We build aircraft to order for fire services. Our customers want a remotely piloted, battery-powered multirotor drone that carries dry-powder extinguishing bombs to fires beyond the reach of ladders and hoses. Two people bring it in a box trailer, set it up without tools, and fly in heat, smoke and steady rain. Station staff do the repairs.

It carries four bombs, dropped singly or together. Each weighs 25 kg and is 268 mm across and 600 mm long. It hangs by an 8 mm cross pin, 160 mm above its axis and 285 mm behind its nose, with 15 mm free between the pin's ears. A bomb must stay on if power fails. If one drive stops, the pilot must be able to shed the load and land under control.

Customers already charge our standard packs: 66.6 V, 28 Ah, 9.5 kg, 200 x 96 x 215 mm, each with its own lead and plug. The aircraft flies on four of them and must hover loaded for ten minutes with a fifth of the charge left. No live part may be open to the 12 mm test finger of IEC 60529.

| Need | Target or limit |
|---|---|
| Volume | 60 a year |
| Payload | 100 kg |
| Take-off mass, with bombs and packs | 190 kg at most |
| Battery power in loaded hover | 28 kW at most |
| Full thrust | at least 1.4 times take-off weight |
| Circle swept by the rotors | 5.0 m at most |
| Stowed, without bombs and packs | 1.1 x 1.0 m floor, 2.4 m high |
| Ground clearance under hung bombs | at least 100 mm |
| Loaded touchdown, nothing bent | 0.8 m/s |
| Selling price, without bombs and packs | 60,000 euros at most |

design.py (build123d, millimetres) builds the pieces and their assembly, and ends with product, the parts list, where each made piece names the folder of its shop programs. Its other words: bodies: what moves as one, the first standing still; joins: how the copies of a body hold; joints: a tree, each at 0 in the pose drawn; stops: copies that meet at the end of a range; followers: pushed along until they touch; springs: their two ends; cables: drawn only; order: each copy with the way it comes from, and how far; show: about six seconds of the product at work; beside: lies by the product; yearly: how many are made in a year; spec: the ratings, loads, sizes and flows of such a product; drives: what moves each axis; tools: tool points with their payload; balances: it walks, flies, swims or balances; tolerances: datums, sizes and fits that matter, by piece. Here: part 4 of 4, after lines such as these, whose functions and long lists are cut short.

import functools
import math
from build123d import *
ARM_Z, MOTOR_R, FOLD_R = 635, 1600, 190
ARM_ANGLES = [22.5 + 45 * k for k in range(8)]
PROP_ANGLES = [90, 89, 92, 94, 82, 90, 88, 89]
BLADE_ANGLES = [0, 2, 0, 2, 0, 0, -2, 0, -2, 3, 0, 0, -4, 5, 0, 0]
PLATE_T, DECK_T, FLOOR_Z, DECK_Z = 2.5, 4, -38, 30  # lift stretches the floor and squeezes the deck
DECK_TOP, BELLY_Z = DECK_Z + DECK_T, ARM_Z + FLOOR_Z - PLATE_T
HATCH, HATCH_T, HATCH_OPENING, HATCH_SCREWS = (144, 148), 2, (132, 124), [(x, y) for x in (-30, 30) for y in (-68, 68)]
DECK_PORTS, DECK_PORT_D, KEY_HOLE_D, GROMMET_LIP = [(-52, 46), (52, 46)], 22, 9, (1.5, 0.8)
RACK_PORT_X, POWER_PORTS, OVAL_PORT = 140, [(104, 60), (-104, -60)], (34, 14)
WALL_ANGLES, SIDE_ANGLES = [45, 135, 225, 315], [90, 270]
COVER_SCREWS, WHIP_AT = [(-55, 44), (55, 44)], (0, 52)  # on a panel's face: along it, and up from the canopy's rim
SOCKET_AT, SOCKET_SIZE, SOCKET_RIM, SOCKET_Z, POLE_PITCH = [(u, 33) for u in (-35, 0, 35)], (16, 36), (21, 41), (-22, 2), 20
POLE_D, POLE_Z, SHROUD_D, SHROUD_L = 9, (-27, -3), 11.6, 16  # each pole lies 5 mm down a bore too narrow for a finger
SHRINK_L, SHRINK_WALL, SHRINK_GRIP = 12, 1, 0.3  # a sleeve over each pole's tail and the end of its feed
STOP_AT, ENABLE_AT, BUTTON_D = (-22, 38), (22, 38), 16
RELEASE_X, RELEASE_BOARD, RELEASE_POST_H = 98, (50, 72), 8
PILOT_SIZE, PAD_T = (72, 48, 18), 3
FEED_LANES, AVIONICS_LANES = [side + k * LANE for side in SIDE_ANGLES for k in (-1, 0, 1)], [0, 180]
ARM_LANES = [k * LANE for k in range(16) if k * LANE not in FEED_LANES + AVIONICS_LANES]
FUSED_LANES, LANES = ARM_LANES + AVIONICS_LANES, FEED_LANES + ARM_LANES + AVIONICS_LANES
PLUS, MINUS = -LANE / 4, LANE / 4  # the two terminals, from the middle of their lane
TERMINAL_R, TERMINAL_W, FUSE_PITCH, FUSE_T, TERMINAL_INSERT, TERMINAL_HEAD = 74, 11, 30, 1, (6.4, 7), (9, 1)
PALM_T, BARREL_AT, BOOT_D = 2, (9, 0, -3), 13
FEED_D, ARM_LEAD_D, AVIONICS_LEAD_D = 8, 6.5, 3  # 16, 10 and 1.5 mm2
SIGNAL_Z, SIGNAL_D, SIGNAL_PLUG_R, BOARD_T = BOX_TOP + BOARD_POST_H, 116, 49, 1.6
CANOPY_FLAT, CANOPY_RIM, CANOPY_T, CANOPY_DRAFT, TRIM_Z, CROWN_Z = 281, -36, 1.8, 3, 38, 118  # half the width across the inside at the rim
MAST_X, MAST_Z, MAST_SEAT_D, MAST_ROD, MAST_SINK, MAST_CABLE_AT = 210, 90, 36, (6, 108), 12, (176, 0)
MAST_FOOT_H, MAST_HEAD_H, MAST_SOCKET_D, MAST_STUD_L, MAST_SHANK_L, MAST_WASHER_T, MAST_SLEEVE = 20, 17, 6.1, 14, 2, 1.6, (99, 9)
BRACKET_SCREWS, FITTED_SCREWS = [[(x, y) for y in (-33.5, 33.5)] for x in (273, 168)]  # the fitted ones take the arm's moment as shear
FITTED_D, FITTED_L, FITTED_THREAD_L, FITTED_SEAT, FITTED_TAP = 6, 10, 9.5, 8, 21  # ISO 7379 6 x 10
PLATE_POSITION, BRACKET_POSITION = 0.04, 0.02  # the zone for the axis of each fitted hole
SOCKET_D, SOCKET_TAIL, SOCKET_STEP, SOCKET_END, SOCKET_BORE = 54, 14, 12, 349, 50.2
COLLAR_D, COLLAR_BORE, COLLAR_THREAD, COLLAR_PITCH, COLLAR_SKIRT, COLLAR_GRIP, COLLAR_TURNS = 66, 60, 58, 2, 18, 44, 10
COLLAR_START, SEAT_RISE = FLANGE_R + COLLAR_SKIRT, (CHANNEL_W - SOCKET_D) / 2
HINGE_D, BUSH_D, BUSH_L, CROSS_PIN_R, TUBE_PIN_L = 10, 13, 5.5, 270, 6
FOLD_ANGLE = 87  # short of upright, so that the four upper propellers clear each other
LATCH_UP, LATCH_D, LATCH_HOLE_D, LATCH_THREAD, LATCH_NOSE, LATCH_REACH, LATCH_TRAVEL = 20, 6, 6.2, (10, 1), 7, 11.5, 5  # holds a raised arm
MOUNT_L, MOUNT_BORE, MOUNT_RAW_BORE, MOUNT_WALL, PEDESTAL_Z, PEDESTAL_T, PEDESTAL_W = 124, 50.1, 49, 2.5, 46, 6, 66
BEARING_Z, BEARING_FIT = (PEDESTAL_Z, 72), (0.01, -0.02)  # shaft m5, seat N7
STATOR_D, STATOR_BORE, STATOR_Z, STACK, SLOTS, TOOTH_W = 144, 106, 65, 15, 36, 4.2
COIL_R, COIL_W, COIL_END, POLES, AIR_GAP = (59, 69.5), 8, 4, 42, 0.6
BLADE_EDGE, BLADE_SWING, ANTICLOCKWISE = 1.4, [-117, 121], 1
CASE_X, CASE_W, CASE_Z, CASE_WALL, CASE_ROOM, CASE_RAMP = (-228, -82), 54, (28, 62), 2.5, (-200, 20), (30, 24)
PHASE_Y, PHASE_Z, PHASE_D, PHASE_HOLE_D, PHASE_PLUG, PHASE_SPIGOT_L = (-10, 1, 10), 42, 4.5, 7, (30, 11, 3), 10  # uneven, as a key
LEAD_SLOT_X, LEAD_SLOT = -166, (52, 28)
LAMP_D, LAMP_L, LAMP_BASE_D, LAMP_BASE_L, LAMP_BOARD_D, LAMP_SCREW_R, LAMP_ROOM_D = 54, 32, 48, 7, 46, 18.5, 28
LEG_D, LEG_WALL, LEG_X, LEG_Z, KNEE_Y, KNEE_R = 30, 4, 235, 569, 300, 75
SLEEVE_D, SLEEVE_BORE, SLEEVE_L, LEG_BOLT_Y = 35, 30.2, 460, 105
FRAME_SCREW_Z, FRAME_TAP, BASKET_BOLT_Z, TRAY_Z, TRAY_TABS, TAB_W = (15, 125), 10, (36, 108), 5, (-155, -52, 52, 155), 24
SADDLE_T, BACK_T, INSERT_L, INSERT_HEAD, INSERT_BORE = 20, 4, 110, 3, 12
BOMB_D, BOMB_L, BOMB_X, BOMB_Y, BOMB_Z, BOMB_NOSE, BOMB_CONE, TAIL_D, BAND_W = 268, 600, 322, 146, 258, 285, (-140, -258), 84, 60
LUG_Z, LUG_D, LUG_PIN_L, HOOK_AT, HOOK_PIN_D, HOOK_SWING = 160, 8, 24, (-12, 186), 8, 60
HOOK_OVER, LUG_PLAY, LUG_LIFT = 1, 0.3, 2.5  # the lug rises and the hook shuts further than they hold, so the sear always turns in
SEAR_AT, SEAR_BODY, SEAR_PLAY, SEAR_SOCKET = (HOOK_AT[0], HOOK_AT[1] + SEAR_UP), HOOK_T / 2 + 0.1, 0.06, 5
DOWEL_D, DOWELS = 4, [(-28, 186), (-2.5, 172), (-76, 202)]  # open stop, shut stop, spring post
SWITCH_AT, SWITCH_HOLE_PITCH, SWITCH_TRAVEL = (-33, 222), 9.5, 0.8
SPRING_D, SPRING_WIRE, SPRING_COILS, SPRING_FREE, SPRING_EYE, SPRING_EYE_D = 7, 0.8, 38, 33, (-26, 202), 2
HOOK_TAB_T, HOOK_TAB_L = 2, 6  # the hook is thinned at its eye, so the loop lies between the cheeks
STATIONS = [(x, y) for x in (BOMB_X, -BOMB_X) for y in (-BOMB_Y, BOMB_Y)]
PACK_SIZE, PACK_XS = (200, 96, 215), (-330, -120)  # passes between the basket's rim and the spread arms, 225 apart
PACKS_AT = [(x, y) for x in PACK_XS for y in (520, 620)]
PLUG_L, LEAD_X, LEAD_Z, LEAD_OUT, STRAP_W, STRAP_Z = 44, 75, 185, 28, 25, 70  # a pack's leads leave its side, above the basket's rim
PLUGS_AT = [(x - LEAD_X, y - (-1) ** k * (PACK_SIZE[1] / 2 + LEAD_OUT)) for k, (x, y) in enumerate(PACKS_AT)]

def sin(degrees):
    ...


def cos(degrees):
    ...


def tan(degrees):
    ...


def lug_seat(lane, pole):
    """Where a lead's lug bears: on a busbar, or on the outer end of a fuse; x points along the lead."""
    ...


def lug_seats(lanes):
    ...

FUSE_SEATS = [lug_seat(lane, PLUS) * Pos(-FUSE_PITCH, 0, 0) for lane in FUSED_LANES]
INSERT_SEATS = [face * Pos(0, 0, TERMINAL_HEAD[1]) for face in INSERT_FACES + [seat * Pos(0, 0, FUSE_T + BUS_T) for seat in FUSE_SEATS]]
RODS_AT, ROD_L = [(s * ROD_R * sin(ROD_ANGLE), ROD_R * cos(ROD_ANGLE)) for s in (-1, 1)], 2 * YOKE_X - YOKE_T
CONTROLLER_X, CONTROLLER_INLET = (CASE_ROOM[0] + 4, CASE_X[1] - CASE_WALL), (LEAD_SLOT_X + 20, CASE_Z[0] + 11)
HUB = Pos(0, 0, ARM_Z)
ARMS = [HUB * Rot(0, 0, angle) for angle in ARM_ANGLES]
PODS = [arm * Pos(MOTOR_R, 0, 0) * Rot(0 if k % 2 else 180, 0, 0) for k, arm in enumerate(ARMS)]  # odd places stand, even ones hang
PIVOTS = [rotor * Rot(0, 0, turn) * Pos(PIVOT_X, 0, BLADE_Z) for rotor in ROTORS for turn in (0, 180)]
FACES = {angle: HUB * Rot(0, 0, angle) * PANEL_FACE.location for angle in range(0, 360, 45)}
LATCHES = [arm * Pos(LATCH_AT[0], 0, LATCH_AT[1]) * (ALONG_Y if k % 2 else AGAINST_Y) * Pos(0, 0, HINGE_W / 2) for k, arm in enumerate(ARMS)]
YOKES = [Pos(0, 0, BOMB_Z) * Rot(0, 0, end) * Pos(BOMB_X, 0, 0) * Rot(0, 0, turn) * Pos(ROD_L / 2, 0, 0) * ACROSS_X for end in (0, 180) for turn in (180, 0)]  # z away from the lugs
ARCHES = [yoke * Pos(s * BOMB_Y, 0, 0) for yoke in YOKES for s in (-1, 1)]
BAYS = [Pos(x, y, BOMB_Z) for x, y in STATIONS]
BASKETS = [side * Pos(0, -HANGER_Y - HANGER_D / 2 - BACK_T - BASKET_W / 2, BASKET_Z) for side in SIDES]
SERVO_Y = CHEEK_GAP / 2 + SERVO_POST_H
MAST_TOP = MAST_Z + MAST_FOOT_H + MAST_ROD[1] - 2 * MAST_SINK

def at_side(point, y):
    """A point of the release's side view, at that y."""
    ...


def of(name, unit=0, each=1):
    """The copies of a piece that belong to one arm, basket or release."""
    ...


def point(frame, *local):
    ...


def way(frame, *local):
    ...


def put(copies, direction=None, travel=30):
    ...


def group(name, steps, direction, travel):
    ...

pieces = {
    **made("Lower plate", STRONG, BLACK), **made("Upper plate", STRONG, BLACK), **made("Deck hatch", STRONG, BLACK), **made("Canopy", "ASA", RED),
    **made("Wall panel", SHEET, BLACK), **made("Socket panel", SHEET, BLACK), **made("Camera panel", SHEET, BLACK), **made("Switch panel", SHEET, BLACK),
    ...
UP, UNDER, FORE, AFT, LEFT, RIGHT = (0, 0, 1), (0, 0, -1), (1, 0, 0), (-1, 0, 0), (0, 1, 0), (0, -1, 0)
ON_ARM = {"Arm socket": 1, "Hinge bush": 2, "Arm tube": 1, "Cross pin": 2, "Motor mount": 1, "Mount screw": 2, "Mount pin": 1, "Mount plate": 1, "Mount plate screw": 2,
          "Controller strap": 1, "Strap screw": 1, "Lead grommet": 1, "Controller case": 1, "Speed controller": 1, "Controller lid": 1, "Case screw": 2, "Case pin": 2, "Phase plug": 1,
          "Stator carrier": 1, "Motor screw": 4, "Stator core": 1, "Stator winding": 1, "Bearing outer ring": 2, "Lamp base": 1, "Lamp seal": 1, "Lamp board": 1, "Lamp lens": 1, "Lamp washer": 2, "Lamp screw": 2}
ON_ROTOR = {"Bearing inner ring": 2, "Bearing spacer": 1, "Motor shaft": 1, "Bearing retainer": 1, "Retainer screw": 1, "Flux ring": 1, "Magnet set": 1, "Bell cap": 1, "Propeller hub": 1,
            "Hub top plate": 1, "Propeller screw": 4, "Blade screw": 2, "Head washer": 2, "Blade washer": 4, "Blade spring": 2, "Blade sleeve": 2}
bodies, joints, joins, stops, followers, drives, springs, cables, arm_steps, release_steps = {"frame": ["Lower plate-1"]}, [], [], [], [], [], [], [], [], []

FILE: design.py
for k, (arm, pod, latch) in enumerate(zip(ARMS, PODS, LATCHES)):
    n = k + 1
    c = {name: of(name, k, each) for name, each in {**ON_ARM, **ON_ROTOR, "Lock collar": 1, "Collar seal": 1}.items()}
    blades = of("Upper blade" if k % 2 else "Lower blade", k // 2, 2)
    out, left, right, top, back = way(arm, 1, 0, 0), way(arm, 0, 1, 0), way(arm, 0, -1, 0), way(pod, 0, 0, 1), way(pod, 0, 0, -1)
    bodies[f"arm {n}"] = [copy for name in ON_ARM for copy in c[name]]
    bodies[f"collar {n}"] = c["Lock collar"] + c["Collar seal"]
    bodies[f"latch {n}"] = [f"Latch pin-{n}"]
    bodies[f"rotor {n}"] = [copy for name in ON_ROTOR for copy in c[name]]
    joints += [{"name": f"fold {n}", "type": "hinge", "on": "frame", "moves": f"arm {n}", "at": point(arm, FOLD_R, 0, 0), "axis": right, "range": [0, FOLD_ANGLE],
                "after": {f"lock {n}": 360 * COLLAR_TURNS, f"latch {n}": LATCH_TRAVEL}, "holds_by": [f"Latch pin-{n}", f"Arm socket-{n}"]},
               {"name": f"latch {n}", "type": "slide", "on": "frame", "moves": f"latch {n}", "at": point(latch), "axis": way(latch, 0, 0, 1), "range": [0, LATCH_TRAVEL]},
               {"name": f"lock {n}", "type": "screw", "on": f"arm {n}", "moves": f"collar {n}", "at": point(arm, SOCKET_END, 0, 0), "axis": out, "pitch": COLLAR_PITCH, "range": [0, 360 * (SOCKET_END - COLLAR_START + 1) / COLLAR_PITCH], "comes_out": True},
               {"name": f"rotor {n}", "type": "hinge", "on": f"arm {n}", "moves": f"rotor {n}", "at": point(pod, 0, 0, BEARING_Z[1]), "axis": top}]
    drives.append({"joint": f"rotor {n}", "by": [f"Stator core-{n}", f"Magnet set-{n}"], "rated": 14, "peak": 23, "speed": 2800 * 6, "brake": False})
    stops += [{"joint": f"fold {n}", "at": 0, "between": [f"Arm socket-{n}", f"Root bracket-{n}"]}, {"joint": f"fold {n}", "at": FOLD_ANGLE, "between": [f"Arm socket-{n}", "Upper plate-1"]},
              {"joint": f"lock {n}", "at": 0, "between": [f"Lock collar-{n}", f"Root bracket-{n}"]}]
    for b, name in enumerate("ab"):
        bodies[f"blade {n}{name}"] = [blades[b]]
        joints.append({"name": f"blade {n}{name}", "type": "hinge", "on": f"rotor {n}", "moves": f"blade {n}{name}", "at": point(PIVOTS[2 * k + b]), "axis": top,
                       "range": [end - BLADE_ANGLES[2 * k + b] for end in BLADE_SWING], "holds_by": [c["Blade washer"][2 * b + 1], blades[b]]})
    joins += [[f"{a}-{n}", f"{b}-{n}", how] for a, b, how in (
        ("Arm tube", "Arm socket", "glue"), ("Motor mount", "Arm tube", "clamp"), ("Controller strap", "Arm tube", "clamp"),
        ("Mount pin", "Motor mount", "press"), ("Lead grommet", "Arm tube", "press"), ("Speed controller", "Controller case", "glue"), ("Controller lid", "Controller case", "glue"),
        ("Stator core", "Stator carrier", "glue"), ("Magnet set", "Flux ring", "glue"), ("Bell cap", "Flux ring", "glue"), ("Lamp base", "Arm tube", "glue"))]
    joins += [[screw, f"{piece}-{n}", "glue"] for name, piece in (("Retainer screw", "Motor shaft"), ("Propeller screw", "Motor shaft"), ("Blade screw", "Propeller hub"))
              for screw in c[name]]  # medium threadlocker, as on every screw in a tapped metal hole
    joins += [[bush, f"Arm socket-{n}", "press"] for bush in c["Hinge bush"] + c["Cross pin"]] + [[race, f"Stator carrier-{n}", "press"] for race in c["Bearing outer ring"]]
    joins += [[race, f"Motor shaft-{n}", "press"] for race in c["Bearing inner ring"]] + [[pin, f"Motor mount-{n}", "press"] for pin in c["Case pin"]]
    arm_steps += [
        *group(f"tube {n}", [put(c["Arm socket"]), put(c["Hinge bush"][0], left, 10), put(c["Hinge bush"][1], right, 10), put(c["Arm tube"], out, 110), put(c["Cross pin"][0], left, 8), put(c["Cross pin"][1], right, 8)], UP, 80),
        put(f"Hinge screw-{n}", left, 84), put(f"Hinge nut-{n}", right, 15), put([f"Latch body-{n}", f"Latch pin-{n}"], way(latch, 0, 0, 1), LATCH_REACH + 1),
        *group(f"collar {n}", [put(c["Lock collar"]), put(c["Collar seal"], out, 6)], out, 1400),
        put(c["Controller strap"], out, 290), put(c["Strap screw"], way(pod, 0, -1, 0), 16),
        put(c["Motor mount"], out, 130), put(c["Mount screw"], way(pod, 0, -1, 0), 22), put(c["Mount pin"], way(pod, 0, -1, 0), 10), put(c["Mount plate"], back, 10), put(c["Mount plate screw"], back, 10),
        put(c["Case pin"], way(arm, -1, 0, 0), 8), put(c["Lead grommet"], top, 12),
        *group(f"stator {n}", [put(c["Stator carrier"]), put([c["Bearing outer ring"][0], c["Bearing inner ring"][0]], back, 16), put(c["Bearing spacer"], top, 30),
                               put([c["Bearing outer ring"][1], c["Bearing inner ring"][1]], top, 12), put(c["Motor shaft"], top, 40), put(c["Bearing retainer"], back, 6), put(c["Retainer screw"], back, 18), put(c["Stator core"] + c["Stator winding"] + c["Phase plug"], top, 25)], top, 15),
        put(c["Motor screw"], top, 50), *group(f"bell {n}", [put(c["Flux ring"]), put(c["Magnet set"], top, 25), put(c["Bell cap"], top, 8)], top, 60),
        *group(f"controller {n}", [put(c["Controller case"]), put(c["Speed controller"], back, 25), put(c["Controller lid"], back, 10)], way(arm, -1, 0, 0), 15), put(c["Case screw"], top, 30),
        put(c["Propeller hub"], top, 10), put(c["Blade sleeve"], top, 20), put(c["Blade washer"][::2], top, 20), put(blades, top, 30), put(c["Blade washer"][1::2], top, 10),
        put(c["Blade spring"], top, 10), put(c["Hub top plate"], top, 10), put(c["Head washer"], top, 10), put(c["Propeller screw"] + c["Blade screw"], top, 47),
        *group(f"lamp base {n}", [put(c["Lamp base"]), put(c["Lamp seal"], out, 8)], out, 12), put(c["Lamp board"], out, 10), put(c["Lamp lens"], out, 12), put(c["Lamp washer"], out, 14), put(c["Lamp screw"], out, 35)]

for k, bay in enumerate(BAYS):
    n = k + 1
    cheeks, clamps, dowels, posts = of("Release cheek", k, 2), of("Release clamp", k, 2), of("Release dowel", k, 3), of("Servo standoff", k, 4)
    store = [f"{name}-{n}" for name in ("Bomb", "Bomb tail", "Bomb band", "Lug pin")] + of("Band buckle", k, 4)
    bodies |= {f"sear {n}": [f"Sear-{n}", f"Sear pin-{n}", f"Servo output-{n}"], f"hook {n}": [f"Release hook-{n}"], f"plunger {n}": [f"Switch plunger-{n}"], f"bomb {n}": store}
    joints += [{"name": f"sear {n}", "type": "hinge", "on": "frame", "moves": f"sear {n}", "at": point(bay * at_side(SEAR_AT, 0)), "axis": LEFT, "range": [0, 90]},
               {"name": f"hook {n}", "type": "hinge", "on": "frame", "moves": f"hook {n}", "at": point(bay * at_side(HOOK_AT, 0)), "axis": LEFT, "range": [-HOOK_OVER, HOOK_SWING], "after": {f"sear {n}": 90}, "holds_by": "load"},
               {"name": f"plunger {n}", "type": "slide", "on": "frame", "moves": f"plunger {n}", "at": point(bay * at_side(SWITCH_AT, -1)), "axis": FORE, "range": [-SWITCH_TRAVEL, SWITCH_TRAVEL]},
               {"name": f"drop {n}", "type": "slide", "on": "frame", "moves": f"bomb {n}", "at": point(bay, 0, 0, LUG_Z), "axis": UNDER, "range": [-LUG_LIFT, BOMB_Z - BOMB_D / 2], "comes_out": True}]
    followers += [{"joint": f"{joint} {n}", "between": [f"{piece}-{n}", f"Release hook-{n}"], "toward": 1} for joint, piece in (("drop", "Lug pin"), ("plunger", "Switch plunger"))]
    drives.append({"joint": f"sear {n}", "by": [f"Servo case-{n}", f"Servo output-{n}"], "rated": 1.1, "peak": 3.4, "speed": 360, "brake": False})
    stops += [{"joint": f"hook {n}", "at": -HOOK_OVER, "between": [f"Release hook-{n}", dowels[1]]}, {"joint": f"hook {n}", "at": HOOK_SWING, "between": [f"Release hook-{n}", dowels[0]]}]
    springs.append({"copy": f"Hook spring-{n}", "from": ["frame", point(bay * at_side(DOWELS[2], 0), DOWEL_D / 2, 0, 0)], "to": [f"hook {n}", point(bay * at_side(SPRING_EYE, 0), -HOOK_TAB_L / 2, 0, 0)]})
    joins += [[pin, cheek, "press"] for pin in dowels for cheek in cheeks] + [[p, cheeks[0], "press"] for p in posts] + [[clamp, f"Rail-{k % 2 + 1}", "clamp"] for clamp in clamps]
    joins += [[f"Sear pin-{n}", f"Sear-{n}", "press"], [store[3], store[2], "press"]]  # the lug pin belongs to its band
    release_steps.append([
        *group(f"release {n}", [put(cheeks[0]), put(posts, LEFT, 20), put(dowels, LEFT, 10), put([f"Hook switch-{n}", f"Switch plunger-{n}"], LEFT, 15), put(of("Hook switch screw", k, 2), RIGHT, 10), put(f"Sear-{n}", LEFT, 15),
                                put(f"Release hook-{n}", LEFT, 15), put(f"Hook spring-{n}", LEFT, 15), put(clamps, UP, 20), put(cheeks[1], LEFT, 18), put(of("Cheek bolt", k, 2), RIGHT, 28), put(of("Cheek nut", k, 2), LEFT, 14),
                                put(f"Hook pin-{n}", RIGHT, 20), put(f"Hook pin clip-{n}", AFT, 12), put(f"Sear pin-{n}", FORE, 25),
                                put([f"Servo case-{n}", f"Servo output-{n}"], RIGHT, 20), put(of("Servo screw", k, 4), RIGHT, 10)], FORE if k < 2 else AFT, 200),
        put(of("Release pinch screw", k, 2), RIGHT, 20)])

yoke_steps = []
for k, yoke in enumerate(YOKES):
    plate, clamps, pads = f"Sway yoke-{k + 1}", of("Yoke clamp", k, 2), of("Yoke pad", k, 4)
    joins += [[pad, plate, "glue"] for pad in pads] + [[clamp, f"Rail-{1 + (arch.position.Y > 0)}", "clamp"] for clamp, arch in zip(clamps, ARCHES[2 * k:])]
    yoke_steps.append([*group(f"yoke {k + 1}", [put(plate), put(pads, UNDER, 15), put(clamps, way(yoke, 0, 0, 1), 10), put(of("Yoke screw", k, 4), way(yoke, 0, 0, -1), 14)], FORE if k < 2 else AFT, 270),
                       put(of("Yoke pinch screw", k, 2), way(yoke, -1, 0, 0), 20)])

joins += [[insert, "Distribution box-1", "press"] for insert in of("Terminal insert", 0, len(INSERT_SEATS)) + of("Rim insert", 0, 8)]  # set hot
joins += [[f"Rail clamp-{k + 1}", f"Rail-{k % 2 + 1}", "clamp"] for k in range(4)] + [[f"Rail plug-{k + 1}", f"Rail-{k % 2 + 1}", "press"] for k in range(4)]
joins += [[f"{plug}-{k + 1}", f"{tube}-{k // 2 + 1}", how] for plug, tube, how in (("Tie plug", "Cross tie", "press"), ("Hanger insert", "Basket hanger", "glue")) for k in range(4)]
joins += [[p, "Upper plate-1", "press"] for p in of("Deck standoff", 0, 4)] + [[f"Skid wrap-{n}", f"Skid-{n}", "glue"] for n in (1, 2)]
joins += [[unit, "Upper plate-1", "glue"] for unit in ("Radio-1", *of("Power module", 0, 2), "Servo regulator-1", "Bus hub-1")]  # double-sided tape, which peels off; under the radio it conducts heat
joins += [[f"{a}-1", f"{b}-1", "glue"] for a, b in (("Damping pad", "Deck hatch"), ("Flight controller", "Damping pad"), ("Satellite receiver", "Mast head"))]  # the same tape
joins += [["Mast rod-1", "Mast foot-1", "glue"], ["Mast rod-1", "Mast head-1", "glue"], ["Canopy grommet-1", "Canopy-1", "press"]]
PANELS = {0: "Camera panel-1", 180: "Switch panel-1", **dict(zip(WALL_ANGLES, of("Wall panel", 0, 4))), **dict(zip(SIDE_ANGLES, of("Socket panel", 0, 2)))}
joins += [[nut_, PANELS[angle], "press"] for name, angles in (("Panel nut", FACES), ("Canopy nut", WALL_ANGLES)) for k, angle in enumerate(angles) for nut_ in of(name, k, 2)]
joins += [[sleeve, contact, "press"] for sleeve, contact in zip(of("Contact sleeve", 0, 12), of("Power contact", 0, 12))]  # shrunk on
joins += [[f"Socket seal-{k + 1}", f"Socket panel-{k // 3 + 1}", "glue"] for k in range(6)]
joins += [[f"Pack strap-{n}", f"Battery pack-{n}", "tie"] for n in range(1, 5)]

# Supply rails
#   66.6 V (75.6 charged, 60 spent), 420 to 470 A in hover, 930 A for seconds at full thrust: four packs, each with its switch and 300 A fuse > four of the six panel sockets
#     (117 A of 160, 233 A of 350 peak; the other two take blanking plugs) > 16 mm2 feeds > two busbars in the distribution box > a 150 A fuse and a 10 mm2 pair for each arm
#     > speed controller (120 A of 150) > phase plug and three 6 mm2 leads > stator. Every lead is crimped to a ring terminal and screwed down in the box.
#   66.6 V, twice 15 A: busbars > a fuse and a 1.5 mm2 pair for each of two power modules.
#   5 V 3 A, twice: either power module > flight controller > bus hub > satellite receiver.
#   12 V 5 A: power module 1 > bus hub > radio > camera, and the lamp on the signal board; 15 W of 60.
#   7.4 V 12 A: fused battery output of power module 2 > servo regulator > 10 A fuse and release switch > a 3 A fuse for each of four servos (8 A in a salvo);
#     each hook switch reports through its servo's cable.
#   12 V 60 mA: each speed controller > its lamp board.
# Control: flight controller > signal board > a pulse line of its own to each speed controller, which falls back on the CAN bus (flight controller > bus hub > signal board).
#   Both inputs are isolated in the speed controller, so no motor current returns through the signal ground.
# Isolation: a pack's output is dead until a loop through all six sockets is closed by plugs and its own button is pressed; it then stays on. The stop button switches all
#   packs off by closing two trip lines together, so no single open or shorted wire stops a motor. In flight the hand controller stops them.
# Every thin cable but the leads of the power modules holds its supply, return and signal cores in one jacket, and ends in a keyed, latching, sealed plug
def cable(d, finish, *corners):
    """A cable through (body, point) corners, each rounded to 3.4 diameters."""
    bodies_, points = [body for body, _ in corners], [Vector(at) for _, at in corners]
    ways = [(b - a).normalized() for a, b in zip(points, points[1:])]
    through = [[bodies_[0], points[0], ways[0]]]
    for body, at, before, after in zip(bodies_[1:], points[1:], ways, ways[1:]):
        reach = 3.4 * d * tan(before.get_angle(after) / 2)
        through += [[body, at - before * reach, before], [body, at + after * reach, after]] if reach > 1 else [[body, at, (before + after).normalized()]]
    return {"d": d, "finish": f"{finish} rubber", "through": [[body, tuple(at), tuple(heading)] for body, at, heading in through + [[bodies_[-1], points[-1], ways[-1]]]]}


def on(body, frame, *places):
    return [(body, point(frame, *at)) for at in places]


def hub_cable(d, finish, *places):
    return cable(d, finish, *on("frame", HUB, *places))


def from_terminal(lane, pole, corner_r):
    """A lead's first stretch, out of its ring terminal to a corner at that radius."""
    return on("frame", HUB * lug_seat(lane, pole), BARREL_AT, (corner_r - TERMINAL_R, 0, BARREL_AT[2]))


SIGNAL_TOP, RELEASE_TOP, (INLET_X, INLET_Z) = SIGNAL_Z + BOARD_T, DECK_Z + RELEASE_POST_H + BOARD_T, CONTROLLER_INLET
for k, (arm, pod, lane) in enumerate(zip(ARMS, PODS, ARM_LANES)):
    body, flip = f"arm {k + 1}", 1 if k % 2 else -1
    leads = [(ARM_LEAD_D, "red", -6.5, from_terminal(lane, PLUS, 118)), (ARM_LEAD_D, "black", 6.5, from_terminal(lane, MINUS, 116)),
             (3.5, "grey", 0, on("frame", arm, (52, 0, SIGNAL_TOP + 1.75), (128, 0, SIGNAL_TOP + 1.75)))]
    for d, finish, y, start in leads:  # each snakes in its tube, and folding draws 25 mm of that slack
        cables.append(cable(d, finish, *start, *on("frame", arm, (156 if y else 162, y, -21)), *on(body, arm, (FOLD_R - 8, y, -10.5), (CROSS_PIN_R + 30, y, -10.5)),
                            *on(body, arm, *[(420 + 100 * i, y, 14 * (-1) ** i) for i in range(9)]),
                            *on(body, pod, (LEAD_SLOT_X - 120, flip * y, 0), (LEAD_SLOT_X - 27, flip * y, 0), (LEAD_SLOT_X + 6, flip * y, INLET_Z), (INLET_X, flip * y, INLET_Z))))
    cables += [cable(PHASE_D, finish, *on(body, pod, (CASE_X[1] + PHASE_PLUG[2], y, PHASE_Z), (-63.5, y, PHASE_Z), (-63.5, y, STATOR_Z - COIL_END))) for finish, y in zip(("red", "yellow", "blue"), PHASE_Y)]
    cables.append(cable(2.5, "black", *on(body, pod, (INLET_X, 0, INLET_Z - 7), (INLET_X, 0, 0), (MOUNT_L / 2 + LAMP_BASE_L, 0, 0))))
FEED_STACKS = [(-1, -22), (-1, -13), (-1, -31), (1, -13), (1, -31), (1, -22)]  # side and height: the feeds run along the brackets, and leave the hand hole free
for k, lane in enumerate(FEED_LANES):
    angle, (u, v) = SIDE_ANGLES[k // 3], SOCKET_AT[k % 3]
    for (finish, pole, up), (side, z) in zip((("red", PLUS, v - POLE_PITCH / 2), ("black", MINUS, v + POLE_PITCH / 2)), FEED_STACKS[2 * (k % 3):]):
        cables.append(cable(FEED_D, finish, *from_terminal(lane, pole, 120), *on("frame", HUB * Rot(0, 0, angle), (160, side * 16, z), (194, side * 29, z)),
                            *on("frame", FACES[angle], (u, up, POLE_Z[0] - 16), (u, up, POLE_Z[0]))))
for angle, s in zip(SIDE_ANGLES, (1, -1)):  # interlock loop and trip lines: stop button to the middle socket, and on to its neighbours
    v, back = SOCKET_AT[1][1], SOCKET_Z[0]
    cables.append(cable(3, "red", *on("frame", FACES[180], *[(STOP_AT[0], STOP_AT[1] + 1.6 * s, z) for z in (-30, -45)]),
                        *on("frame", HUB, (-214, 3 * s, 4 * s), (-146, 3 * s, 22), (-134, 56 * s, 22), (-56, 134 * s, 22), (0, 146 * s, 22), (0, 208 * s, 22)), *on("frame", FACES[angle], (0, v, back - 34), (0, v, back))))
    cables += [cable(3, "red", *on("frame", FACES[angle], (u / 9, v, back), (u / 9, v, back - 11), (u, v, back - 11), (u, v, back))) for u, _ in SOCKET_AT[::2]]
for (x, y), (plug_x, plug_y) in zip(PACKS_AT, PLUGS_AT):
    for finish, u in (("red", -POLE_PITCH / 2), ("black", POLE_PITCH / 2)):
        cables.append(cable(FEED_D, finish, *on("frame", Location(), (x + LEAD_X, y + math.copysign(PACK_SIZE[1] / 2, plug_y - y), LEAD_Z + u), (x + LEAD_X, plug_y, LEAD_Z + u),
                                                (plug_x - u, plug_y, LEAD_Z + u), (plug_x - u, plug_y, PLUG_L))))
PORT_Z, RADIO_Z, PILOT_Z, OVER_Z = DECK_TOP + 8, DECK_TOP + 12, DECK_TOP + HATCH_T + PAD_T + PILOT_SIZE[2] / 2, DECK_TOP + 32
for lane in AVIONICS_LANES:  # distribution box to each power module
    for finish, pole, r, x, y in (("red", PLUS, 124, 110, 104), ("black", MINUS, 114, 98, 92)):
        start, port_y = from_terminal(lane, pole, r), POWER_PORTS[0][1]
        cables.append(cable(AVIONICS_LEAD_D, finish, *start, *on("frame", HUB * Rot(0, 0, lane), (r * cos(pole), r * sin(pole), 20), (x, port_y, 20), (x, port_y, PORT_Z), (x, y, PORT_Z), (60, y, PORT_Z))))
cables += [
    hub_cable(3, "black", (8, 116, PORT_Z), (-28, 116, PORT_Z)),  # power module 1 to bus hub
    hub_cable(3, "black", (-8, -104, PORT_Z), (38, -104, PORT_Z)),  # power module 2 to servo regulator
    hub_cable(3, "grey", (8, 92, PORT_Z), (-4, 92, PORT_Z), (-4, 60, 62), (66, 22, 62), (66, -12, PILOT_Z), (34, -12, PILOT_Z)),  # power module 1 to flight controller
    hub_cable(3, "grey", (-8, -92, PORT_Z), (4, -92, PORT_Z), (4, -44, PORT_Z), (-50, -44, PILOT_Z), (-50, -12, PILOT_Z), (-34, -12, PILOT_Z)),  # power module 2 to flight controller
    hub_cable(4, "black", (78, -104, PORT_Z), (RELEASE_X - 4, -104, PORT_Z), (RELEASE_X, -48, RELEASE_TOP + 2), (RELEASE_X, -31, RELEASE_TOP + 2)),  # servo regulator to release board
    hub_cable(3, "grey", (34, 0, PILOT_Z), (48, 0, PILOT_Z), (64, 0, RELEASE_TOP + 1.5), (78, 0, RELEASE_TOP + 1.5)),  # flight controller to release board
    hub_cable(3, "grey", (34, 12, PILOT_Z), (52, 12, PILOT_Z), (*DECK_PORTS[1], PILOT_Z), (*DECK_PORTS[1], SIGNAL_TOP + 1.5), (37, 37, SIGNAL_TOP + 1.5)),  # flight controller to signal board
    hub_cable(3, "grey", (-34, 12, PILOT_Z), (-50, 12, PILOT_Z), (-50, 36, 56), (-108, 66, 56), (-108, 104, PORT_Z), (-88, 104, PORT_Z)),  # flight controller to bus hub
    hub_cable(3, "grey", (-34, 0, PILOT_Z), (-75, 0, RADIO_Z)),  # flight controller to radio
    hub_cable(3, "black", (-88, 92, PORT_Z), (-100, 92, PORT_Z), (-100, 50, RADIO_Z), (-62, 34, RADIO_Z), (-62, 12, RADIO_Z), (-75, 12, RADIO_Z)),  # bus hub to radio
    hub_cable(3, "grey", (-28, 92, PORT_Z), (-16, 92, PORT_Z), (-16, 50, RADIO_Z), (*DECK_PORTS[0], RADIO_Z), (*DECK_PORTS[0], SIGNAL_TOP + 1.5), (-37, 37, SIGNAL_TOP + 1.5)),  # bus hub to signal board
    hub_cable(3, "black", (-75, -12, RADIO_Z), (-60, -12, RADIO_Z), (-58, -32, OVER_Z), (168, -14, OVER_Z), (222, 0, 8), (CANOPY_FLAT - 2.4, 0, 8)),  # radio to camera
    # satellite receiver to bus hub, with a loop that lets the canopy lift 250 mm to unplug it
    hub_cable(3, "black", (MAST_X - 34, 0, MAST_TOP + MAST_HEAD_H + 7), (MAST_X - 58, 0, MAST_TOP + MAST_HEAD_H + 7), (MAST_X - 58, 0, MAST_TOP - 6), (MAST_X - 10, 0, 146), (*MAST_CABLE_AT, 122),
              (*MAST_CABLE_AT, 76), (110, 40, 84), (40, -40, 88), (-30, 20, 88), (-14, 104, 72), (-14, 104, PORT_Z), (-28, 104, PORT_Z)),
    cable(2.5, "black", *on("frame", HUB, (-133, 12, RADIO_Z), (-146, 12, RADIO_Z), (-126, 80, RADIO_Z), (-120, 120, RADIO_Z), (-134, 134, RADIO_Z)), *on("frame", FACES[WALL_ANGLES[1]], (*WHIP_AT, -50), (*WHIP_AT, -8))),
    cable(4, "yellow", *on("frame", FACES[180], (*ENABLE_AT, -30), (*ENABLE_AT, -50)), *on("frame", HUB, (-190, -8, OVER_Z), (-110, 36, OVER_Z), (60, 44, OVER_Z + 4), (RELEASE_X, 31, OVER_Z + 4), (RELEASE_X, 31, RELEASE_TOP)))]
for k, ((x, y), bay) in enumerate(zip(STATIONS, BAYS)):
    s, lane, low, servo = math.copysign(1, x), math.copysign(3.5 + 7 * (k // 2), y), LEG_Z - 26, (-SERVO_Y - 14, SEAR_AT[1] - 24)
    cables.append(cable(4, "black", *on("frame", HUB, (RELEASE_X + 20, 1.9 * lane, RELEASE_TOP + 2), (RACK_PORT_X, lane, RELEASE_TOP + 2)), ("frame", (RACK_PORT_X, lane, low)), ("frame", (s * 250, lane, low)),
                        *on("frame", bay, (s * 250 - x, *servo), (SEAR_AT[0] - s * 10, *servo))))
    cables.append(cable(2, "black", *on("frame", bay, (SEAR_AT[0] - 10, servo[0], SWITCH_AT[1]), (-56, servo[0], SWITCH_AT[1]), (-56, -1, SWITCH_AT[1]), (SWITCH_AT[0] - 5, -1, SWITCH_AT[1]))))

TERMINALS = of("Feed terminal", 0, 2 * len(FEED_LANES)) + of("Arm terminal", 0, 2 * len(ARM_LANES)) + of("Avionics terminal", 0, 2 * len(AVIONICS_LANES))
terminal_steps, terminal_screws = [put(copy, way(seat, 1, 0, 0), 30) for copy, seat in zip(TERMINALS, lug_seats(LANES))], of("Terminal screw", 0, len(TERMINALS))
order = [put("Lower plate-1"), put("Belly grommet-1", UP, 8), put(of("Root bracket", 0, 8), UP, 20), put(of("Lower fitted screw", 0, 16), UNDER, 22), put(of("Lower root screw", 0, 16), UNDER, 14)]
order += [*group("distribution box", [put("Distribution box-1"), put(of("Terminal insert", 0, len(INSERT_SEATS)) + of("Rim insert", 0, 8), UNDER, 40), put("Minus busbar-1", UNDER, 35), put("Plus busbar-1", UNDER, 30),
                                      put(of("Arm fuse", 0, 8) + of("Avionics fuse", 0, 2), UNDER, 30), put(of("Busbar screw", 0, len(FUSE_SEATS)), UNDER, 35), *terminal_steps[-4:], put(terminal_screws[-4:], UNDER, 40),
                                      put("Signal board-1", UP, 10), put(of("Signal board screw", 0, 4), UP, 10)], UP, 80), put(of("Box screw", 0, 4), UNDER, 10)]
panel_steps = {angle: [put(f"Wall panel-{k + 1}")] for k, angle in enumerate(WALL_ANGLES)}
for k, angle in enumerate(SIDE_ANGLES):
    panel_steps[angle] = [put(f"Socket panel-{k + 1}"), *[put([socket, *of("Power contact", 3 * k + s, 2)], way(FACES[angle], 0, 0, -1), 30) for s, socket in enumerate(of("Power socket", k, 3))],
                          put(of("Contact sleeve", k, 6), way(FACES[angle], 0, 0, -1), SHRINK_L), put(f"Socket carrier-{k + 1}", way(FACES[angle], 0, 0, -1), 30), put(of("Socket screw", k, 6), way(FACES[angle], 0, 0, 1), 10),
                          put(of("Socket seal", k, 3), way(FACES[angle], 0, 0, 1), 12)]
panel_steps[WALL_ANGLES[1]] += [put("Whip antenna-1", way(FACES[WALL_ANGLES[1]], 0, 0, 1), 12), put("Whip nut-1", way(FACES[WALL_ANGLES[1]], 0, 0, -1), 10)]
panel_steps[0] = [put("Camera panel-1"), put("Camera-1", way(FACES[0], 0, 0, 1), 10), put(of("Camera screw", 0, 2), way(FACES[0], 0, 0, -1), 10)]
panel_steps[180] = [put("Switch panel-1"), put(["Stop button-1", "Release switch-1"], way(FACES[180], 0, 0, 1), 32), put(of("Button nut", 0, 2), way(FACES[180], 0, 0, -1), 32)]
for k, angle in enumerate(WALL_ANGLES):
    panel_steps[angle].append(put(of("Canopy nut", k, 2), way(FACES[angle], 0, 0, -1), 6))
for angle, (first, *rest) in panel_steps.items():
    order += group(f"panel {angle}", [first, put(of("Panel nut", angle // 45, 2), UP, 6), *rest], UP, 80)
order += [put(of("Panel screw", 0, 16), UNDER, 12), put(of("Leg bolt", 0, 4) + of("Hanger bolt", 0, 4), UP, 90), put(of("Leg saddle", 0, 8)[::2] + of("Hanger saddle", 0, 8)[::2], UNDER, 65),
          *group("landing gear", [put(of("Leg sleeve", 0, 2)), put("Skid-1", RIGHT, SLEEVE_L / 2), put("Skid-2", LEFT, SLEEVE_L / 2), {"put": of("Skid wrap", 0, 2), "in_place": "wound"}], UNDER, 70),
          put(of("Basket hanger", 0, 2), UNDER, 55), put(of("Hanger insert", 0, 4), UNDER, INSERT_L + 5),
          put(of("Leg saddle", 0, 8)[1::2] + of("Hanger saddle", 0, 8)[1::2], UNDER, 32), put(of("Leg nut", 0, 4) + of("Hanger nut", 0, 4), UNDER, 16)]
for k, basket in enumerate(BASKETS):
    inward, outward, sides, screws = way(basket, 0, 1, 0), way(basket, 0, -1, 0), of("Basket back", k) + of("Basket side", k), of("Basket screw", k, 12)
    order += [*group(f"basket {k + 1}", [put(sides[0]), put(of("Basket frame", k, 3), outward, 10), put(screws[:6], inward, 12), put(f"Basket floor-{k + 1}", outward, 110)], outward, 120),
              put(of("Basket bolt", k, 4), outward, 42), put(of("Basket nut", k, 4), inward, 14), put(sides[1], outward, 10), put(screws[6:], outward, 12)]
rack = [put(of("Rail", 0, 2)), put(of("Rail clamp", 0, 2), FORE, 310), put(of("Rail clamp", 1, 2), AFT, 310), put(of("Rail pinch screw", 0, 4), RIGHT, 20), *sum(yoke_steps[::2] + release_steps, []),
        put(of("Cross tie", 0, 2), UP, 40), put(of("Tie bolt", 0, 4), UP, 52), put(of("Tie nut", 0, 4), UNDER, 12), *sum(yoke_steps[1::2], []),
        put(of("Guard rod", 0, 8), UNDER, 20), *[put(of("Guard rod screw", k, 4), way(yoke, 0, 0, 1), 14) for k, yoke in enumerate(YOKES)], put(of("Rail plug", 0, 2), FORE, 12), put(of("Rail plug", 1, 2), AFT, 12),
        put(of("Tie plug", 0, 4)[::2], RIGHT, 12), put(of("Tie plug", 0, 4)[1::2], LEFT, 12)]
order += [*group("rack", rack, UNDER, 100), put(of("Rail screw", 0, 8), UP, 14), *arm_steps]
order += [*terminal_steps[:-4], put(terminal_screws[:-4], UNDER, 40), put("Box lid-1", UNDER, 60), put(of("Box lid screw", 0, 4), UNDER, 12)]
order += [*group("deck", [put("Upper plate-1"), put(of("Deck standoff", 0, 4), UNDER, 10), put(of("Deck grommet", 0, 3), UP, 10)], UP, 30),
          put(of("Upper fitted screw", 0, 16), UP, 22), put(of("Upper root screw", 0, 16), UP, 14),
          *group("hatch", [put("Deck hatch-1"), put(of("Hatch grommet", 0, 2), UP, 8)], UP, 20), put(of("Hatch screw", 0, 4), UP, 8),
          put(["Release board-1", "Damping pad-1", "Radio-1", *of("Power module", 0, 2), "Servo regulator-1", "Bus hub-1"], UP, 30), put(of("Release board screw", 0, 4) + ["Flight controller-1"], UP, 30),
          *group("canopy", [put("Canopy-1"), put(["Canopy grommet-1", "Mast foot-1"], UP, 20), put("Mast washer-1", UNDER, 15), put("Mast nut-1", UNDER, 15), put("Mast rod-1", UP, 15), put("Mast head-1", UP, 15), put("Satellite receiver-1", UP, 10)], UP, 130),
          *[put(of("Canopy screw", k, 2), way(FACES[angle], 0, 0, 1), 10) for k, angle in enumerate(WALL_ANGLES)],
          *[put([f"Bomb-{n}", f"Bomb tail-{n}", f"Bomb band-{n}", *of("Band buckle", n - 1, 4)], UNDER, 110) for n in range(1, 5)], put(of("Lug pin", 0, 4)[::2], RIGHT, 150), put(of("Lug pin", 0, 4)[1::2], LEFT, 150),
          put(["Hand controller-1", "Hand controller screen-1"], UP, 50), put(of("Battery pack", 0, 4) + of("Pack plug", 0, 4), LEFT, 340),
          {"put": of("Pack strap", 0, 4), "in_place": "tied"}, put(["Transport strap-1", *of("Blanking plug", 0, 2), *of("Safety pin", 0, 4)], LEFT, 100)]

# The fitted holes of each plate, and of each face of a bracket, are reamed on the mill from one zero and measured, so that any bracket fits any place
FITTED_HOLES = [point(Rot(0, 0, angle), *at, 0)[:2] for angle in ARM_ANGLES for at in FITTED_SCREWS]
fitted_hole = lambda zone, *at: {"at": at, "d": FITTED_D, "size": "H7", "position": zone}
tolerances = {name: {"general": "ISO 2768-mK", "features": [fitted_hole(PLATE_POSITION, *at, t / 2) for at in FITTED_HOLES]} for name, t in (("Lower plate", PLATE_T), ("Upper plate", DECK_T))}
tolerances["Root bracket"] = {"general": "ISO 2768-mK", "features": [fitted_hole(BRACKET_POSITION, *at, z) for at in FITTED_SCREWS for z in (FLOOR_Z + FITTED_SEAT / 2, DECK_Z - FITTED_SEAT / 2)]}

every = lambda name, value, count=8: {f"{name} {n}": value for n in range(1, count + 1)}
folded_blades = {f"blade {k // 2 + 1}{'ab'[k % 2]}": 89 * (-1) ** k - angle for k, angle in enumerate(BLADE_ANGLES)}

product = {
    "name": "Firefighting octocopter",
    "yearly": 60,
    "pieces": pieces,
    "bodies": bodies,
    "joins": joins,
    "joints": joints,
    "stops": stops,
    "followers": followers,
    "springs": springs,
    "drives": drives,
    "cables": cables,
    "order": order,
    "tolerances": tolerances,
    "balances": True,
    "beside": ["Hand controller-1", "Hand controller screen-1", "Transport strap-1", *of("Blanking plug", 0, 2), *of("Safety pin", 0, 4),
               *[copy for name in ("Battery pack", "Pack plug", "Pack strap") for copy in of(name, 0, 4)]],  # in flight the packs are strapped in the baskets and plugged in
    "tools": [{"on": f"Release cheek-{2 * k + 1}", "at": point(bay, 0, 0, LUG_Z), "payload_kg": 25} for k, bay in enumerate(BAYS)],
    "show": [{"move": every("rotor", 1080), "seconds": 2, "steady": True},
             {"move": every("rotor", 1260) | every("sear", 90, 4), "seconds": 0.35, "steady": True},
             {"move": {f"rotor {k + 1}": 1890 - angle for k, angle in enumerate(PROP_ANGLES)} | every("hook", HOOK_SWING, 4), "seconds": 1.05, "steady": True},
             {"move": folded_blades | every("lock", 360 * COLLAR_TURNS) | every("latch", LATCH_TRAVEL), "seconds": 1.2},
             {"move": every("fold", FOLD_ANGLE), "seconds": 1.6},
             {"move": every("latch", 0), "seconds": 0.2}],
    "spec": {"grams": 52000 + 4 * 25000, "volts": 66.6, "watts": 28000,
             "loads": [{"on": "Stator carrier-2", "newtons": 390, "way": UP, "at": point(PODS[1], 0, 0, BEARING_Z[1])},  # full thrust
                       {"on": "Release cheek-1", "newtons": 250, "way": UNDER, "at": point(BAYS[0] * at_side(HOOK_AT, 0))},  # one bomb
                       {"on": "Sway yoke-2", "newtons": 250, "way": LEFT, "at": point(ARCHES[3], *RODS_AT[1], 0)},  # its share of two bombs at 1 g sideways
                       {"on": "Basket floor-1", "newtons": 190, "way": UNDER, "at": point(BASKETS[0], 0, 0, TRAY_Z)}]},  # two packs
}
